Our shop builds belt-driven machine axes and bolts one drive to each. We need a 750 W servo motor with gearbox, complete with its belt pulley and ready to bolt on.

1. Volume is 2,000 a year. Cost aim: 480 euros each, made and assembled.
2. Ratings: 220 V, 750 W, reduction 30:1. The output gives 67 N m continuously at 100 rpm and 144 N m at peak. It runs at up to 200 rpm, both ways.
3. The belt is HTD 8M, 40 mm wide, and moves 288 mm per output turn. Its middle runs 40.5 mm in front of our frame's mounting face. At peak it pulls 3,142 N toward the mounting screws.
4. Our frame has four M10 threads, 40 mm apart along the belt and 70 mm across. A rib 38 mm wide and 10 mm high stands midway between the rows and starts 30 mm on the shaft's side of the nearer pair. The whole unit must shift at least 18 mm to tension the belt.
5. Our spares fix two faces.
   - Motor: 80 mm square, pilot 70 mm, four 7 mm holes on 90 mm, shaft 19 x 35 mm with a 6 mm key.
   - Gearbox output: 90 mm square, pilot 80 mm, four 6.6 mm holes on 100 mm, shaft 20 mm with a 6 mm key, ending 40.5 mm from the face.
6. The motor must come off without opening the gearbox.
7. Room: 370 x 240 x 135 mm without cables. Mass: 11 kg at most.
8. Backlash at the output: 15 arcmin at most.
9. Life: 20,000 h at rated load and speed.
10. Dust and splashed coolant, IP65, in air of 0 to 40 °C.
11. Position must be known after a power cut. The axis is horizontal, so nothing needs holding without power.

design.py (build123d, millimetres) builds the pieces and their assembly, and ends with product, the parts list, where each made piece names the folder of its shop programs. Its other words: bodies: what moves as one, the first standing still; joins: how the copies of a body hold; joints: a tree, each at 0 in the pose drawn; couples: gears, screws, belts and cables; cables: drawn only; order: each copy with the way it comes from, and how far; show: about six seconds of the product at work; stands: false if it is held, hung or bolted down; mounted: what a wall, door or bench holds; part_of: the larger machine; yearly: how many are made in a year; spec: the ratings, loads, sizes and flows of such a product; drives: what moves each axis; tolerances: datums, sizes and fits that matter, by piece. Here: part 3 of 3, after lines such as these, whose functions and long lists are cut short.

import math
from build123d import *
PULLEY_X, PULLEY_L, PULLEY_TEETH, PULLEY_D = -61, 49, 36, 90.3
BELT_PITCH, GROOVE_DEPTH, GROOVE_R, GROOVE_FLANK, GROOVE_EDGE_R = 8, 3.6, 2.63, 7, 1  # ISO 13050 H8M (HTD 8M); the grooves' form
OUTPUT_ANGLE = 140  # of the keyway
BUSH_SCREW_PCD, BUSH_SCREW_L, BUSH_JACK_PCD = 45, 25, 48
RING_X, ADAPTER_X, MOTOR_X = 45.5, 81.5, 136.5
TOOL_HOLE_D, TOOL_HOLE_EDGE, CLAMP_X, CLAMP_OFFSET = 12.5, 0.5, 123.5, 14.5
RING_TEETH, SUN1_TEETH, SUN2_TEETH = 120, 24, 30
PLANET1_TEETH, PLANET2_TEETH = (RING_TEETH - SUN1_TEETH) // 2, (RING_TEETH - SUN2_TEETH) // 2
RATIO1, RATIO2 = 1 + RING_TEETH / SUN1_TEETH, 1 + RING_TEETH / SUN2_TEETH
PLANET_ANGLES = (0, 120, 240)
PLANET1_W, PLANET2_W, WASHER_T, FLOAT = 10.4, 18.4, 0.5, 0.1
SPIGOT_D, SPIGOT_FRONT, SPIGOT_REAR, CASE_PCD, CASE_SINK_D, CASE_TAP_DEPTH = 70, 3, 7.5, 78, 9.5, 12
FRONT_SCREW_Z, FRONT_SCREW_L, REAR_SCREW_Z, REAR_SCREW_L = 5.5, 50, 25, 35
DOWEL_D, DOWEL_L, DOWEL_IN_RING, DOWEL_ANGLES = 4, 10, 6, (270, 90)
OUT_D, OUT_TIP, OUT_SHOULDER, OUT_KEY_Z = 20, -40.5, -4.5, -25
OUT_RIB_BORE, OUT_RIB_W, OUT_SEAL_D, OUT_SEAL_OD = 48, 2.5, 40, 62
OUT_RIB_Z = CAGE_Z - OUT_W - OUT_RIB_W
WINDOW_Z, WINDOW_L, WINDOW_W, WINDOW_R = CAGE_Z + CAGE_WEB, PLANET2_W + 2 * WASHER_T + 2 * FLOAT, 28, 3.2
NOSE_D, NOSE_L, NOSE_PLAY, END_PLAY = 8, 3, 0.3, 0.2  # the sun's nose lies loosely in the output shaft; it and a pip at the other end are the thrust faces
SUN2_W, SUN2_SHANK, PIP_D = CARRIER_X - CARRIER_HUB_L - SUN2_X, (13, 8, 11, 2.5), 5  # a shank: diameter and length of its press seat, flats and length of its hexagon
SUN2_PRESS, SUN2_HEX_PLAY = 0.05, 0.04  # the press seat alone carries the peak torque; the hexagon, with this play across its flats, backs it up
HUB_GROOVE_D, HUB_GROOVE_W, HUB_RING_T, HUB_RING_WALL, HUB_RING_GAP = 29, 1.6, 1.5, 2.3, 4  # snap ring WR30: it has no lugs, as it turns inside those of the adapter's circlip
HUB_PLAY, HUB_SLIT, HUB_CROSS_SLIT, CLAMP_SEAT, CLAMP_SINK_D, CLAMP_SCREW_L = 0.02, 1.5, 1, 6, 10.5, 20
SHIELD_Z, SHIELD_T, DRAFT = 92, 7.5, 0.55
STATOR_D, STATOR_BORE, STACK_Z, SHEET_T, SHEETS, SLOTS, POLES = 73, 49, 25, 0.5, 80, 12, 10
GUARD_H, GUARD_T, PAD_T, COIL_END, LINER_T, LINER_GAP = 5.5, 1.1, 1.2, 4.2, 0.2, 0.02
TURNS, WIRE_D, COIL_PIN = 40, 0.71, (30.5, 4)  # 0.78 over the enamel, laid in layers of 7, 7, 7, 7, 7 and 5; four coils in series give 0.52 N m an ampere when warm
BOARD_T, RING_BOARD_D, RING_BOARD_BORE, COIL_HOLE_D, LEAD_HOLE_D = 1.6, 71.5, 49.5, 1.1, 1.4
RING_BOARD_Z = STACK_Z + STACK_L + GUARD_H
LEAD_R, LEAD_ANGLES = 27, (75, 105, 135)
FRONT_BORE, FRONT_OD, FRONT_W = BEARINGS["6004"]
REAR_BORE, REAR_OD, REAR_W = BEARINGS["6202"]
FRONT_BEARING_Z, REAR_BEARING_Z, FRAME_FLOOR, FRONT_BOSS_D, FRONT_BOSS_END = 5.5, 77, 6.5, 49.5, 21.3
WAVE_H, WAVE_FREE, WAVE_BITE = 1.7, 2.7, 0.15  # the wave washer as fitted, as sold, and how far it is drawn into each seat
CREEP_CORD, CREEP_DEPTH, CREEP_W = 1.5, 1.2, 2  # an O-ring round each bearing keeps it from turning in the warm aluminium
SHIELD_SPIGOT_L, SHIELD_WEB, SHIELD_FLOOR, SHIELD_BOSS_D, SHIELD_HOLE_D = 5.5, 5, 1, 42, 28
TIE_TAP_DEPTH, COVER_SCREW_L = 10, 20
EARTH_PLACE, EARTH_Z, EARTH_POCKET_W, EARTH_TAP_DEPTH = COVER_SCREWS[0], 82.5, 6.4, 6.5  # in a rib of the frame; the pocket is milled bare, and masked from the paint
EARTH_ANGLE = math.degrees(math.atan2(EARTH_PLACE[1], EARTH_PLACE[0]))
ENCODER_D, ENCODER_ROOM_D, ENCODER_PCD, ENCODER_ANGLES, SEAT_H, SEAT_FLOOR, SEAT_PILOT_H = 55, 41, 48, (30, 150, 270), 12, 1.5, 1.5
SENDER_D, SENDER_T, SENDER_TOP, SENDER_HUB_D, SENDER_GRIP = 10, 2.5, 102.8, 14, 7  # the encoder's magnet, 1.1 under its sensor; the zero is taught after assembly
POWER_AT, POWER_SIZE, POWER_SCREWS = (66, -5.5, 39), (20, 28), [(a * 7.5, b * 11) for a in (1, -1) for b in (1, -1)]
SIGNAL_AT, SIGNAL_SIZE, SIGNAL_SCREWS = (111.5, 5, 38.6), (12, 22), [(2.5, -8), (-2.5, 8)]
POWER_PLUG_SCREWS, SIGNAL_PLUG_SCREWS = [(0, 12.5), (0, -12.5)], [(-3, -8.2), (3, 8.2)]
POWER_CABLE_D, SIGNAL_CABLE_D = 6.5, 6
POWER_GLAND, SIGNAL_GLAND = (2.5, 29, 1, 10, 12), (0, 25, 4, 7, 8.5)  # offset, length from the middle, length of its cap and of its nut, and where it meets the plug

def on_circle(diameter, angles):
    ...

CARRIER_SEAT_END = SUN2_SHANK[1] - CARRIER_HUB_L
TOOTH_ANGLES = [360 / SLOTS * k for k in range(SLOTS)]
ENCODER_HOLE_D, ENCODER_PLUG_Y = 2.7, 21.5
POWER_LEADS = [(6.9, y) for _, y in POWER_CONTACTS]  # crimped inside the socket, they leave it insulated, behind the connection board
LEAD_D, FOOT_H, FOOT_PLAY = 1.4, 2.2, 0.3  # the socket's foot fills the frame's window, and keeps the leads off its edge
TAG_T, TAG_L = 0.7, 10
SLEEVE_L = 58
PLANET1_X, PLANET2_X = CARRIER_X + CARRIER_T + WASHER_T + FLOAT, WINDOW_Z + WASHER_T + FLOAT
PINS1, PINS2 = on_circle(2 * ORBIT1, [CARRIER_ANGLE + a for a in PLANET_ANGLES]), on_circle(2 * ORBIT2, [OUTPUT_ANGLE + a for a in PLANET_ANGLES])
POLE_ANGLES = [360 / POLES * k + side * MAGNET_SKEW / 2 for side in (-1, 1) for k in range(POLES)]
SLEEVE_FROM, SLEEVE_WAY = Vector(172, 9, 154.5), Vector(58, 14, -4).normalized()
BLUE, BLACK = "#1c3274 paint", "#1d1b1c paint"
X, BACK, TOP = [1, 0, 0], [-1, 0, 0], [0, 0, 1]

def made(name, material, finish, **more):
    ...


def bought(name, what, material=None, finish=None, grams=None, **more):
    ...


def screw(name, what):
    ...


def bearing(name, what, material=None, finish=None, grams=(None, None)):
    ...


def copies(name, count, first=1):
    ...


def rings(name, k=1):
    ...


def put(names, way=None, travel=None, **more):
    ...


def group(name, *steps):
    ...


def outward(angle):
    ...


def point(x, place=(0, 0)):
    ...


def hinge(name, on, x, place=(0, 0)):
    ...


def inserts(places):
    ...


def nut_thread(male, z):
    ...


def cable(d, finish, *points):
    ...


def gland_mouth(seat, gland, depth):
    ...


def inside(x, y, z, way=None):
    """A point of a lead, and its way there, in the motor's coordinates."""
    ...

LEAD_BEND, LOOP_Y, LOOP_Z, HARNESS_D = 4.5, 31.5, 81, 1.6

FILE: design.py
PAD_Z, LEADS_Z, BACKWARD, FORWARD, INWARD = RING_BOARD_Z + BOARD_T, POWER_AT[0] + POWER_LEADS[0][0], (0, 0, 1), (0, 0, -1), (0, -1, 0)


def from_socket(x):
    return [inside(x, y, LEADS_Z, INWARD) for y in (POWER_AT[2] - 1, LOOP_Y + LEAD_BEND)]


def phase_lead(lead, pad):
    """From the socket to its pad, in a loop."""
    start = Vector(POWER_AT[1] + lead[1], LOOP_Y, LOOP_Z)
    across = Vector(*pad, LOOP_Z) - start
    way, r = across.normalized(), max(LEAD_BEND, across.length / 2)
    loop = [inside(*start, BACKWARD), inside(*(start + way * r + Vector(0, 0, 0.5 * (r + LEAD_BEND))), tuple(way)), inside(*(start + way * 2 * r), FORWARD)]
    return [*from_socket(start.X), inside(start.X, LOOP_Y, LEADS_Z + LEAD_BEND, BACKWARD), *loop, inside(*pad, PAD_Z + 0.5, FORWARD)]


def earth_lead():
    """Round the frame past its terminal and back: the longest lead, with the most slack."""
    x, barrel_r, barrel_z = POWER_AT[1] + POWER_LEADS[0][1], math.hypot(*EARTH_PLACE) - TAG_L, EARTH_Z + 1.6

    def round_at(r, angle, z, way):
        return inside(*on_circle(2 * r, [angle])[0], z, (*on_circle(2, [angle + way])[0], 0))

    out = [inside(x + LEAD_BEND + 1, LOOP_Y - 0.5, LEADS_Z + 1, (1, 0, 0.3)), *[round_at(LOOP_Y, angle, PAD_Z + 2.5, -90) for angle in (60, 30, 0)]]
    turn = inside(*on_circle(LOOP_Y + barrel_r - LEAD_BEND, [-12])[0], (PAD_Z + 2.5 + barrel_z) / 2, BACKWARD)
    back = [round_at(barrel_r - LEAD_BEND, angle, barrel_z, 90) for angle in (0, EARTH_ANGLE - 9)]
    return [*from_socket(x), *out, turn, *back, round_at(barrel_r, EARTH_ANGLE, barrel_z, 0)]


def harness():
    """One turn over the board, so that the cover can be held off while it is plugged in."""
    x, z = SIGNAL_AT[1], SIGNAL_AT[0]
    turn = [inside(*p) for p in ((-2, 11, z + 1), (-9, -3, z + 1), (0, -13, z), (9, -3, z - 1))]
    plug_z = SHIELD_Z + SHIELD_FLOOR + SEAT_H + BOARD_T + 1.5
    return [inside(x, SIGNAL_AT[2] - 1, z, INWARD), inside(x, 26, z, INWARD), *turn, inside(x, ENCODER_PLUG_Y - 3, plug_z, (0, 1, 0))]


STATOR_SHEETS, YOKE_SHEETS, ROTOR_SHEETS = [copies(f"{name} lamination", SHEETS) for name in ("Stator", "Yoke", "Rotor")]
COILS, CAPS, LINERS, MAGNETS = copies("Stator coil", SLOTS), copies("Insulator", 2 * SLOTS), copies("Slot liner", 2 * SLOTS), copies("Rotor magnet", 2 * POLES)
STAGES = ("Output", "Input")
RATED_TORQUE, PEAK_TORQUE = 67, 144  # 2.39 N m x 30 x 0.94. The motor's own peak of 8.36 N m would give 236; the amplifier holds it to 5.1, for the 144 that a size 90 gearbox is taken to bear
BELT_PULL = round(PEAK_TORQUE / (PULLEY_TEETH * BELT_PITCH / 2 / math.pi / 1000))

product = {
    "name": "Servo belt drive, 750 W, 30:1",
    "yearly": 2000,
    "pieces": {
        **made("Fork plate", "steel C45", "nickel"),
        **made("Pulley", "steel C45", "blackened steel", set=True),  # its lips are staked over the flanges
        **made("Pulley flange", "steel DC01", "blackened steel"),
        **made("Taper bush", "alloy steel 42CrMo4", "blackened steel"),
        **made("Output housing", "aluminium 6061-T6", BLUE),
        **made("Ring gear", "alloy steel 42CrMo4", BLUE, inside="steel"),
        **made("Motor adapter", "aluminium 6061-T6", BLUE),
        **made("Output shaft", "alloy steel 42CrMo4", "steel", threads=nut_thread(True, OUT_SHOULDER)),
        **made("Bearing nut", "alloy steel 42CrMo4", "steel", threads=nut_thread(False, 0)),
        **made("Output planet", "case-hardening steel 16MnCr5", "steel"),
        **made("Output sun gear", "case-hardening steel 16MnCr5", "steel"),
        **made("Input carrier", "alloy steel 42CrMo4", "steel"),
        **made("Input planet", "case-hardening steel 16MnCr5", "steel"),
        **made("Input planet pin", "bearing steel 100Cr6", "steel"),
        **made("Input sun gear", "case-hardening steel 16MnCr5", "steel"),
        **made("Clamp hub", "alloy steel 42CrMo4", "steel"),
        **made("Motor frame", "aluminium A380", BLACK),
        **made("Rear shield", "aluminium A380", BLACK),
        **made("Encoder cover", "PBT-GF30 V0", "#232225 plastic"),
        **made("Motor gasket", "rubber NBR", "black rubber"),
        **made("Stator lamination", "electrical steel M400-50A", "steel"),
        **made("Yoke lamination", "electrical steel M400-50A", "steel"),
        **made("Rotor lamination", "electrical steel M400-50A", "steel"),
        **made("Insulator", "PBT-GF30 V0", "black plastic"),
        **made("Connection board", "FR4", "green plastic"),

        **made("Motor shaft", "alloy steel 42CrMo4", "steel"),
        **made("Balance ring", "stainless steel 303", "stainless steel"),
        **made("Encoder seat", "phenolic laminate", "#6b4226 plastic"),
        **made("Encoder hub", "aluminium 6061-T6", "aluminium"),
        **made("Encoder board", "FR4", "green plastic"),
        **screw("Bush screw", f"ISO4762 M8x{BUSH_SCREW_L}"),
        **screw("Plate screw", "ISO4762 M6x16"),
        **screw("Motor screw", "ISO4762 M6x20"),
        **screw("Clamp screw", f"ISO4762 M6x{CLAMP_SCREW_L}"),
        **screw("Front case screw", f"ISO4762 M5x{FRONT_SCREW_L}"),
        **screw("Rear case screw", f"ISO4762 M5x{REAR_SCREW_L}"),
        **screw("Shield screw", "ISO4762 M3x10"),
        **screw("Cover screw", f"ISO4762 M3x{COVER_SCREW_L}"),
        **screw("Encoder screw", "ISO4762 M2.5x18"),
        **bought("Earth screw", "ISO4762 M3x6"),
        **bought("Earth washer", "spring lock washer M3, DIN 127 B, 3.1 x 6.2 x 0.8", "zinc steel", "zinc steel", 0.11),
        **bought("Power socket screw", "ISO7045 M2x4"),
        **bought("Plug screw", "ISO7045 M2x14"),
        **bought("Encoder socket screw", "TAPPING 2.2x8"),
        **bought("Case dowel", f"ISO2338 {DOWEL_D}x{DOWEL_L}"),
        **bought("Output planet pin", "hardened and ground bearing pin 12 m5 x 28", "hardened steel, 60 HRC", "ground steel", 24.8),
        **bought("Shaft key", "parallel key DIN6885 A 6 x 6 x 25, steel C45", "steel C45", "bright steel", 6.7),
        **bought("Motor key", "parallel key GB/T 1096 C 6 x 6 x 25 with M3 jacking hole, steel C45", "steel C45", "bright steel", 6.5),
        **bearing("Output bearing", "taper roller bearing 32006, 30 x 55 x 17", "bearing steel 100Cr6", "ground steel", (114, 56)),
        **bearing("Front bearing", "BEARING 6004"),
        **bearing("Rear bearing", "BEARING 6202"),
        **bearing("Input bearing", "deep groove ball bearing 6906-2RS C3, 30 x 47 x 9", "bearing steel 100Cr6", "bright steel", (17, 33)),
        **bought("Output needle cup", "full-complement drawn cup needle bearing HN1212, 12 x 18 x 12", "case-hardened sheet steel", "bright steel", 5.6),
        **bought("Output needles", "full-complement drawn cup needle bearing HN1212, 12 x 18 x 12", "bearing steel 100Cr6", "bright steel", 4.9),
        **bought("Input needle cup", "drawn cup needle bearing HK0810, 8 x 12 x 10", "case-hardened sheet steel", "bright steel", 1.65),
        **bought("Input needles", "drawn cup needle bearing HK0810, 8 x 12 x 10", "bearing steel 100Cr6 needles in a steel cage", "bright steel", 1.35),
        **bought("Output thrust washer", "hardened thrust washer 12 x 20 x 0.5", "hardened spring steel, 48 HRC", "steel", 0.78),
        **bought("Input thrust washer", "hardened thrust washer 8 x 14 x 0.5", "hardened spring steel, 48 HRC", "steel", 0.41),
        **bought("Adapter circlip", "bore circlip DIN 472 47 x 1.75, groove 49.5 x 1.85", "spring steel", "blackened spring steel", 6.5, flexible=True),
        **bought("Motor circlip", "bore circlip DIN 472 42 x 1.75, groove 44.5 x 1.85", "spring steel", "blackened spring steel", 5.4, flexible=True),
        **bought("Hub circlip", f"shaft snap ring WR30, flat section {HUB_RING_WALL} x {HUB_RING_T} without lugs, groove {HUB_GROOVE_D} x {HUB_GROOVE_W}", "spring steel", "blackened spring steel", 2.6, flexible=True),
        **bought("Output seal", "rotary shaft seal 40 x 62 x 7, type A, nbr", "rubber", "black rubber", 27.1),
        **bought("Input seal", "rotary shaft seal 35 x 52 x 7, type A, fkm", "rubber", "black rubber", 17),
        **bought("Motor seal", "rotary shaft seal 19 x 35 x 7, type A, fkm", "rubber", "black rubber", 10),
        **bought("Tool hole plug", f"ribbed push-in sealing plug for a {TOOL_HOLE_D} mm hole, 13.2 over the ribs, nbr", "rubber", "black rubber", 2),
        **bought("Wave washer", f"wave spring washer for bearing 6202, 34.6 x 29 x 0.4, {WAVE_FREE} high, 60 N at {WAVE_H}", "spring steel", "bright steel", 0.88, flexible=True),
        **bought("Front O-ring", f"ORING {FRONT_OD - 0.5}x{CREEP_CORD}"),
        **bought("Rear O-ring", f"ORING {REAR_OD - 0.5}x{CREEP_CORD}"),
        **bought("Stator coil", f"motor winding of enamelled copper wire {WIRE_D} mm, class F, {TURNS} turns, 220 V 4.8 A", "copper", "copper", 16.4),
        **bought("Slot liner", f"aramid slot paper {LINER_T} mm, class H, 6 kV", "aramid paper", "#e6dcc0 plastic", 0.15),
        **bought("Rotor magnet", "NdFeB arc magnet N42SH, 20 x 12 x 2.8", "NdFeB", "nickel", 4.5),
        **bought("Rotor band", "glass-fibre banding tape 0.2 mm, with resin", "glass fibre", "#d9cf9a plastic", 2.3),
        **bought("Encoder magnet", f"samarium-cobalt disc magnet {SENDER_D} x {SENDER_T}, magnetised across, 250 C", "SmCo", "nickel", 1.6),
        **bought("Earth terminal", "bare ring terminal 0.75 mm2, M3", "tinned copper", "tin", 0.4),
        **bought("Power socket", "servo power socket, 4 contacts with crimped 600 V leads, 250 V 12 A, IP67, with gasket", "PBT-GF30 V0", "black plastic", 5, threads=inserts(POWER_PLUG_SCREWS)),
        **bought("Encoder socket", "servo encoder socket, 7 contacts, 30 V 1 A, IP67, with gasket", "PBT-GF30 V0", "black plastic", 2, threads=inserts(SIGNAL_PLUG_SCREWS)),
        **bought("Power plug", "right-angle servo power plug with cable gland, 4 contacts, 250 V 12 A, IP67", "PBT-GF30 V0", "#2b2a2c plastic", 11),
        **bought("Encoder plug", "right-angle servo encoder plug with cable gland, 7 contacts, 30 V 1 A, IP67", "PBT-GF30 V0", "#2b2a2c plastic", 7),
        **bought("Nameplate", "self-adhesive polyester label 57 x 36.5", "PET", "#d8d6d0 plastic", 0.4),
        **bought("Warning label", "self-adhesive polyester label 13.5 x 26", "PET", "white plastic", 0.1),
        **bought("Gearbox label", "self-adhesive polyester label 31 x 49.5", "PET", "#cfcfc4 plastic", 0.3),
        **bought("Inspection sticker", "self-adhesive polyester label 12 round", "PET", "#dcd5d2 plastic", 0.02),
        **bought("Marker sleeve", "heat-shrink cable marker sleeve 6.5 mm", "PVC", "#b9b8b2 plastic", 0.7),
    },
    "tolerances": {  # the output sun's press seat, and the recesses that centre the ring gear
        "Input carrier": {"features": [{"at": [SUN2_SHANK[0] / 2, 0, CARRIER_SEAT_END - SUN2_SHANK[1] / 2], "size": "H6"}]},
        "Output sun gear": {"features": [{"at": [(SUN2_SHANK[0] + SUN2_PRESS) / 2, 0, SUN2_W + SUN2_SHANK[1] / 2], "size": "h5"}]},
        "Output housing": {"features": [{"at": [SPIGOT_D / 2, 0, RING_X - SPIGOT_FRONT / 2], "size": "H7"}]},
        "Motor adapter": {"features": [{"at": [SPIGOT_D / 2, 0, SPIGOT_REAR / 2], "size": "H7"}]},
    },
    "bodies": {
        "frame": ["Fork plate-1"],
        "output": [
            "Output shaft-1", "Shaft key-1", "Bearing nut-1", "Pulley-1", "Taper bush-1",
            *copies("Pulley flange", 2), *copies("Bush screw", 4), *copies("Output bearing inner ring", 2),
            *copies("Output planet pin", 3), *copies("Output needles", 3), *copies("Output thrust washer", 6),
        ],
        "input carrier": ["Input carrier-1", "Output sun gear-1", *copies("Input planet pin", 3), *copies("Input needles", 3), *copies("Input thrust washer", 6)],
        "rotor": [
            "Motor shaft-1", "Motor key-1", "Rotor band-1", "Front bearing inner ring-1", "Rear bearing inner ring-1", "Encoder hub-1", "Encoder magnet-1",
            "Clamp hub-1", "Clamp screw-1", "Input sun gear-1", "Hub circlip-1", "Input bearing inner ring-1",
            *ROTOR_SHEETS, *MAGNETS, *copies("Balance ring", 3),
        ],
        **{f"{stage.lower()} planet {k}": [f"{stage} planet-{k}", f"{stage} needle cup-{k}"] for stage in STAGES for k in (1, 2, 3)},
    },
    # The bearing nut, which is set to 1 kN of preload, and the bush, clamp, case and encoder screws go in with thread locker, and the screws of cover and power socket with sealant; no join says so
    "joins": [
        *[["Pulley-1", flange, "stake"] for flange in copies("Pulley flange", 2)],
        ["Taper bush-1", "Output shaft-1", "press"],  # it slides on; its screws, at 13 N m, draw it into the pulley's cone, which closes it
        ["Clamp hub-1", "Motor shaft-1", "clamp"],
        *[[pin, "Ring gear-1", "press"] for pin in copies("Case dowel", 2)],
        *[[f"Output bearing inner ring-{k}", "Output shaft-1", "press"] for k in (1, 2)],
        *[[f"Output bearing outer ring-{k}", "Output housing-1", "press"] for k in (1, 2)],
        ["Output seal-1", "Output housing-1", "press"],
        ["Adapter circlip-1", "Motor adapter-1", "snap"],
        ["Hub circlip-1", "Clamp hub-1", "snap"],
        ["Motor circlip-1", "Motor frame-1", "snap"],
        *[[pin, "Output shaft-1", "press"] for pin in copies("Output planet pin", 3)],
        *[[f"{stage} needle cup-{k}", f"{stage} planet-{k}", "press"] for stage in STAGES for k in (1, 2, 3)],
        ["Output sun gear-1", "Input carrier-1", "press"],
        *[[pin, "Input carrier-1", "press"] for pin in copies("Input planet pin", 3)],
        ["Input sun gear-1", "Clamp hub-1", "press"],
        ["Input bearing inner ring-1", "Clamp hub-1", "press"],
        ["Input bearing outer ring-1", "Motor adapter-1", "press"],
        ["Input seal-1", "Motor adapter-1", "press"],
        ["Tool hole plug-1", "Motor adapter-1", "press"],
        *[[sheet, "Motor frame-1", "press"] for sheet in YOKE_SHEETS],  # shrunk in as one bonded stack
        *[[star, yoke, "press"] for star, yoke in zip(STATOR_SHEETS, YOKE_SHEETS)],
        *[[a, b, "glue"] for stack in (STATOR_SHEETS, YOKE_SHEETS, ROTOR_SHEETS) for a, b in zip(stack, stack[1:])],  # bonding varnish
        *[[cap, STATOR_SHEETS[0 if k < SLOTS else -1], "glue"] for k, cap in enumerate(CAPS)],  # by the winding's resin, which is not drawn
        *[[paper, COILS[k // 2], "glue"] for k, paper in enumerate(LINERS)],  # by the same resin
        *[[winding, "Connection board-1", "solder"] for winding in COILS],
        *[[part, "Motor shaft-1", "press"] for part in (*ROTOR_SHEETS, *copies("Balance ring", 3), "Encoder hub-1")],
        *[[pole, other, "glue"] for k, pole in enumerate(MAGNETS) for other in (f"Balance ring-{k // POLES + 1}", "Rotor band-1")],  # their main bond is to the stack, between its ribs, north and south by turns
        ["Front bearing inner ring-1", "Motor shaft-1", "press"],
        ["Rear bearing inner ring-1", "Motor shaft-1", "press"],
        *[["Front bearing outer ring-1", part, "press"] for part in ("Motor frame-1", "Front O-ring-1")],
        *[["Rear O-ring-1", part, "press"] for part in ("Rear bearing outer ring-1", "Rear shield-1")],  # squeezed 20%: it stops creep, but lets the bearing slide
        ["Motor seal-1", "Motor frame-1", "press"],
        ["Encoder magnet-1", "Encoder hub-1", "glue"],
        *[[film, "Motor frame-1", "glue"] for film in ("Nameplate-1", "Warning label-1")],
        *[[film, "Motor adapter-1", "glue"] for film in ("Gearbox label-1", "Inspection sticker-1")],
    ],
    # All shafts turn without end. The belt is tensioned by sliding the whole unit 20 along its slots, on four M10 of the host; that is no joint here
    "joints": [
        hinge("output", "frame", OUT_RIB_Z + OUT_RIB_W / 2),
        hinge("input carrier", "output", WINDOW_Z - NOSE_L / 2),
        hinge("rotor", "frame", MOTOR_X + FRONT_BEARING_Z + FRONT_W / 2),
        *[hinge(f"output planet {k}", "output", PLANET2_X + PLANET2_W / 2, pin) for k, pin in enumerate(PINS2, 1)],
        *[hinge(f"input planet {k}", "input carrier", PLANET1_X + PLANET1_W / 2, pin) for k, pin in enumerate(PINS1, 1)],
    ],
    "couples": [
        *[{"follows": f"output planet {k}", "drive": "output", "ratio": -RING_TEETH / PLANET2_TEETH, "between": [f"Output planet-{k}", "Ring gear-1"]} for k in (1, 2, 3)],
        {"follows": "input carrier", "drive": "output planet 1", "ratio": -PLANET2_TEETH / SUN2_TEETH, "between": ["Output sun gear-1", "Output planet-1"]},
        *[{"follows": f"input planet {k}", "drive": "input carrier", "ratio": -RING_TEETH / PLANET1_TEETH * RATIO2 / (RATIO2 - 1), "between": [f"Input planet-{k}", "Ring gear-1"]} for k in (1, 2, 3)],
        {"follows": "rotor", "drive": "input planet 1", "ratio": -RATIO1 * PLANET1_TEETH / RING_TEETH, "between": ["Input sun gear-1", "Input planet-1"]},
    ],
    "drives": [{"joint": "output", "by": ["Stator coil-1", "Rotor magnet-1"], "rated": RATED_TORQUE, "peak": PEAK_TORQUE, "speed": 1200, "brake": False}],  # 100 rpm rated, 200 at most
    # Motor rail: the fused amplifier in the host's cabinet, 3 x 220 V, 4.8 A rated and limited to 10.3 A for seconds, with safe torque off on the host's stop button;
    #   power cable 4 x 0.75 mm2 to plug and socket, leads U, V and W to the connection board, earth lead to its own screw on bare metal in the frame.
    # Encoder rail: the amplifier's 5 V, 0.2 A, and the host's 3.6 V battery for the turn count; encoder cable of 3 pairs and shield (RS-485) to plug and socket,
    #   seven-way harness to the encoder board. There is no brake, fan or other sensor.
    "cables": [
        cable(POWER_CABLE_D, "black rubber", gland_mouth(POWER_AT, POWER_GLAND, 4), (162, -2.5, 122), (153.5, -1, 137), (157, 4, 151), [SLEEVE_FROM, SLEEVE_WAY], [SLEEVE_FROM + SLEEVE_WAY * SLEEVE_L, SLEEVE_WAY], (258, 25, 141), (293, 22, 125), (357, 10, 93)),
        cable(SIGNAL_CABLE_D, "black rubber", gland_mouth(SIGNAL_AT, SIGNAL_GLAND, 4), (212, 5, 123), (202, 5, 140), (199, 5, 160), (207, 5, 179), (228, 6, 188), (261, 8, 182), (299, 10, 165), (350, 12, 135)),
        *[cable(LEAD_D, f"{colour} plastic", *phase_lead(lead, pad)) for colour, lead, pad in zip(("red", "white", "blue"), POWER_LEADS[1:], on_circle(2 * LEAD_R, LEAD_ANGLES))],
        cable(LEAD_D, "green plastic", *earth_lead()),
        cable(HARNESS_D, "grey plastic", *harness()),
    ],
    "order": [
        *[
            group(f"coil {k + 1}", put(CAPS[k]), put(LINERS[2 * k : 2 * k + 2], X, 5), put(CAPS[SLOTS + k], X, 5), put(winding, in_place="wound"))  # on a mandrel of the tooth's size
            for k, winding in enumerate(COILS)
        ],
        *[group(name, put(stack[0]), *[put(sheet, X, 5) for sheet in stack[1:]]) for name, stack in (("star", STATOR_SHEETS), ("yoke", YOKE_SHEETS), ("rotor stack", ROTOR_SHEETS))],
        group(
            "stator",
            put("@star"),
            *[put(f"@coil {k}", outward(angle), 10) for k, angle in enumerate(TOOTH_ANGLES, 1)],
            put("@yoke", BACK, 50),
            put("Connection board-1", X, 10),
        ),
        group(
            "rotor",
            put("Motor shaft-1"),
            put("Balance ring-1", X, 80),
            put("@rotor stack", X, 80),
            put("Balance ring-2", X, 40),
            put("Balance ring-3", X, 40),
            *[put(pole, outward(angle), 10) for pole, angle in zip(MAGNETS, POLE_ANGLES)],
            put("Rotor band-1", in_place="wound"),
            put(rings("Rear bearing"), X, 25),
            put("Encoder hub-1", X, 15),  # with the shaft's drive end on the anvil; shield and encoder seat pass over it later
            put("Encoder magnet-1", X, 5),
        ),
        group("shield", put("Rear shield-1"), *[put(f"{name}-1", BACK, 20) for name in ("Wave washer", "Rear O-ring")]),
        group("cover", put("Encoder cover-1"), put("Encoder socket-1", TOP, 10), put(copies("Encoder socket screw", 2), TOP, 15)),
        group(
            "motor",
            put("Motor frame-1"),
            put("@stator", X, 80),
            put("Front O-ring-1", X, 90),
            put(rings("Front bearing"), X, 90),
            put("Motor circlip-1", X, 80),
            put("Power socket-1", TOP, 10),  # its leads are connected through the open rear of the frame
            put(copies("Power socket screw", 4), TOP, 15),
            *[put(f"Earth {name}-1", X, 20) for name in ("terminal", "washer", "screw")],
            put("@rotor", X, 135),  # pushed by a sleeve that clears the encoder hub; another, through the seal's seat, backs the bearing's inner ring
            put("Motor seal-1", BACK, 45),
            put("@shield", X, 30),
            put(copies("Shield screw", 4), X, 20),
            put("Encoder seat-1", X, 15),
            put("Encoder board-1", X, 10),
            put(copies("Encoder screw", 3), X, 20),
            put("Motor gasket-1", X, 15),
            put("@cover", X, 15),
            put(copies("Cover screw", 4), X, 35),
            put("Motor key-1", outward(0), 10),
            put("Nameplate-1", outward(180), 5),
            put("Warning label-1", TOP, 5),
        ),
        *[group(f"{stage.lower()} planet {k}", put(f"{stage} planet-{k}"), put([f"{stage} needle cup-{k}", f"{stage} needles-{k}"], X, 20)) for stage in STAGES for k in (1, 2, 3)],
        group(
            "output carrier",
            put("Output shaft-1"),
            *[put(names, outward(OUTPUT_ANGLE + a), 28) for k, a in enumerate(PLANET_ANGLES, 1) for names in (copies("Output thrust washer", 2, 2 * k - 1), f"@output planet {k}")],
            put(copies("Output planet pin", 3), X, 35),
            put("Output bearing inner ring-2", BACK, 85),
        ),
        group(
            "front end",
            put("Output housing-1"),
            put("Output bearing outer ring-1", BACK, 30),
            put("Output bearing outer ring-2", X, 30),
            put("@output carrier", X, 90),
            put("Output bearing inner ring-1", BACK, 65),
            put("Bearing nut-1", BACK, 50),
            put("Output seal-1", BACK, 50),
            group("ring", put("Ring gear-1"), put("Case dowel-1", BACK, 10), put("Case dowel-2", X, 12)),
            put("@ring", X, 30),
            put(copies("Front case screw", 8), BACK, 65),
        ),
        group(
            "input stage",
            put("Input carrier-1"),
            put("Output sun gear-1", BACK, 15),
            put(copies("Input thrust washer", 6)[::2], X, 5),
            *[put(f"@input planet {k}", X, 15) for k in (1, 2, 3)],
            put(copies("Input thrust washer", 6)[1::2], X, 5),
            put(copies("Input planet pin", 3), X, 22),
        ),
        group("hub", put("Clamp hub-1"), put("Input sun gear-1", BACK, 15), put("Clamp screw-1", TOP, 40)),
        group(
            "input end",
            put("Motor adapter-1"),
            put(rings("Input bearing"), BACK, 30),
            put("Adapter circlip-1", BACK, 20),
            put("Input seal-1", X, 35),
            put("@hub", X, 65),
            put("Hub circlip-1", BACK, 25),
            put(["Gearbox label-1", "Inspection sticker-1"], outward(180), 5),
        ),
        group("pulley", put("Pulley-1"), put("Pulley flange-1", BACK, 10), put("Pulley flange-2", X, 10)),
        put("Fork plate-1"),
        put("@front end", X, 50),
        put(copies("Plate screw", 4), X, 100),
        put("@input stage", X, 55),  # turned to and fro as it slides into mesh; with the grease, which is not drawn
        put("@input end", X, 20),
        put(copies("Rear case screw", 4), X, 70),
        put("@motor", X, 40),
        put(copies("Motor screw", 4), X, 135),  # then the clamp screw, loose until now, is tightened through the tool hole
        put("Tool hole plug-1", TOP, 20),
        put("Shaft key-1", outward(OUTPUT_ANGLE), 10),
        put("@pulley", BACK, 35),
        put("Taper bush-1", BACK, 50),
        put(copies("Bush screw", 4), BACK, 30),
        put(["Power plug-1", "Encoder plug-1"], TOP, 12),
        put(copies("Plug screw", 4), TOP, 20),
        put("Marker sleeve-1", in_place="threaded"),
    ],
    "show": [
        {"move": {"output": 360}, "seconds": 2.5},
        {"move": {"output": 180}, "seconds": 1.2},
        {"move": {"output": 270}, "seconds": 0.8},
        {"move": {"output": 0}, "seconds": 1.5},
    ],
    "stands": False,
    "mounted": ["Fork plate-1"],
    "part_of": "belt-driven machine axis",
    "spec": {
        "grams": 9500,
        "volts": 220,
        "watts": 750,
        "loads": [{"joint": "output", "newton_metres": PEAK_TORQUE}, {"on": "Pulley-1", "newtons": BELT_PULL, "way": [0, 1, 0], "at": point(PULLEY_X + PULLEY_L / 2)}],
    },
}
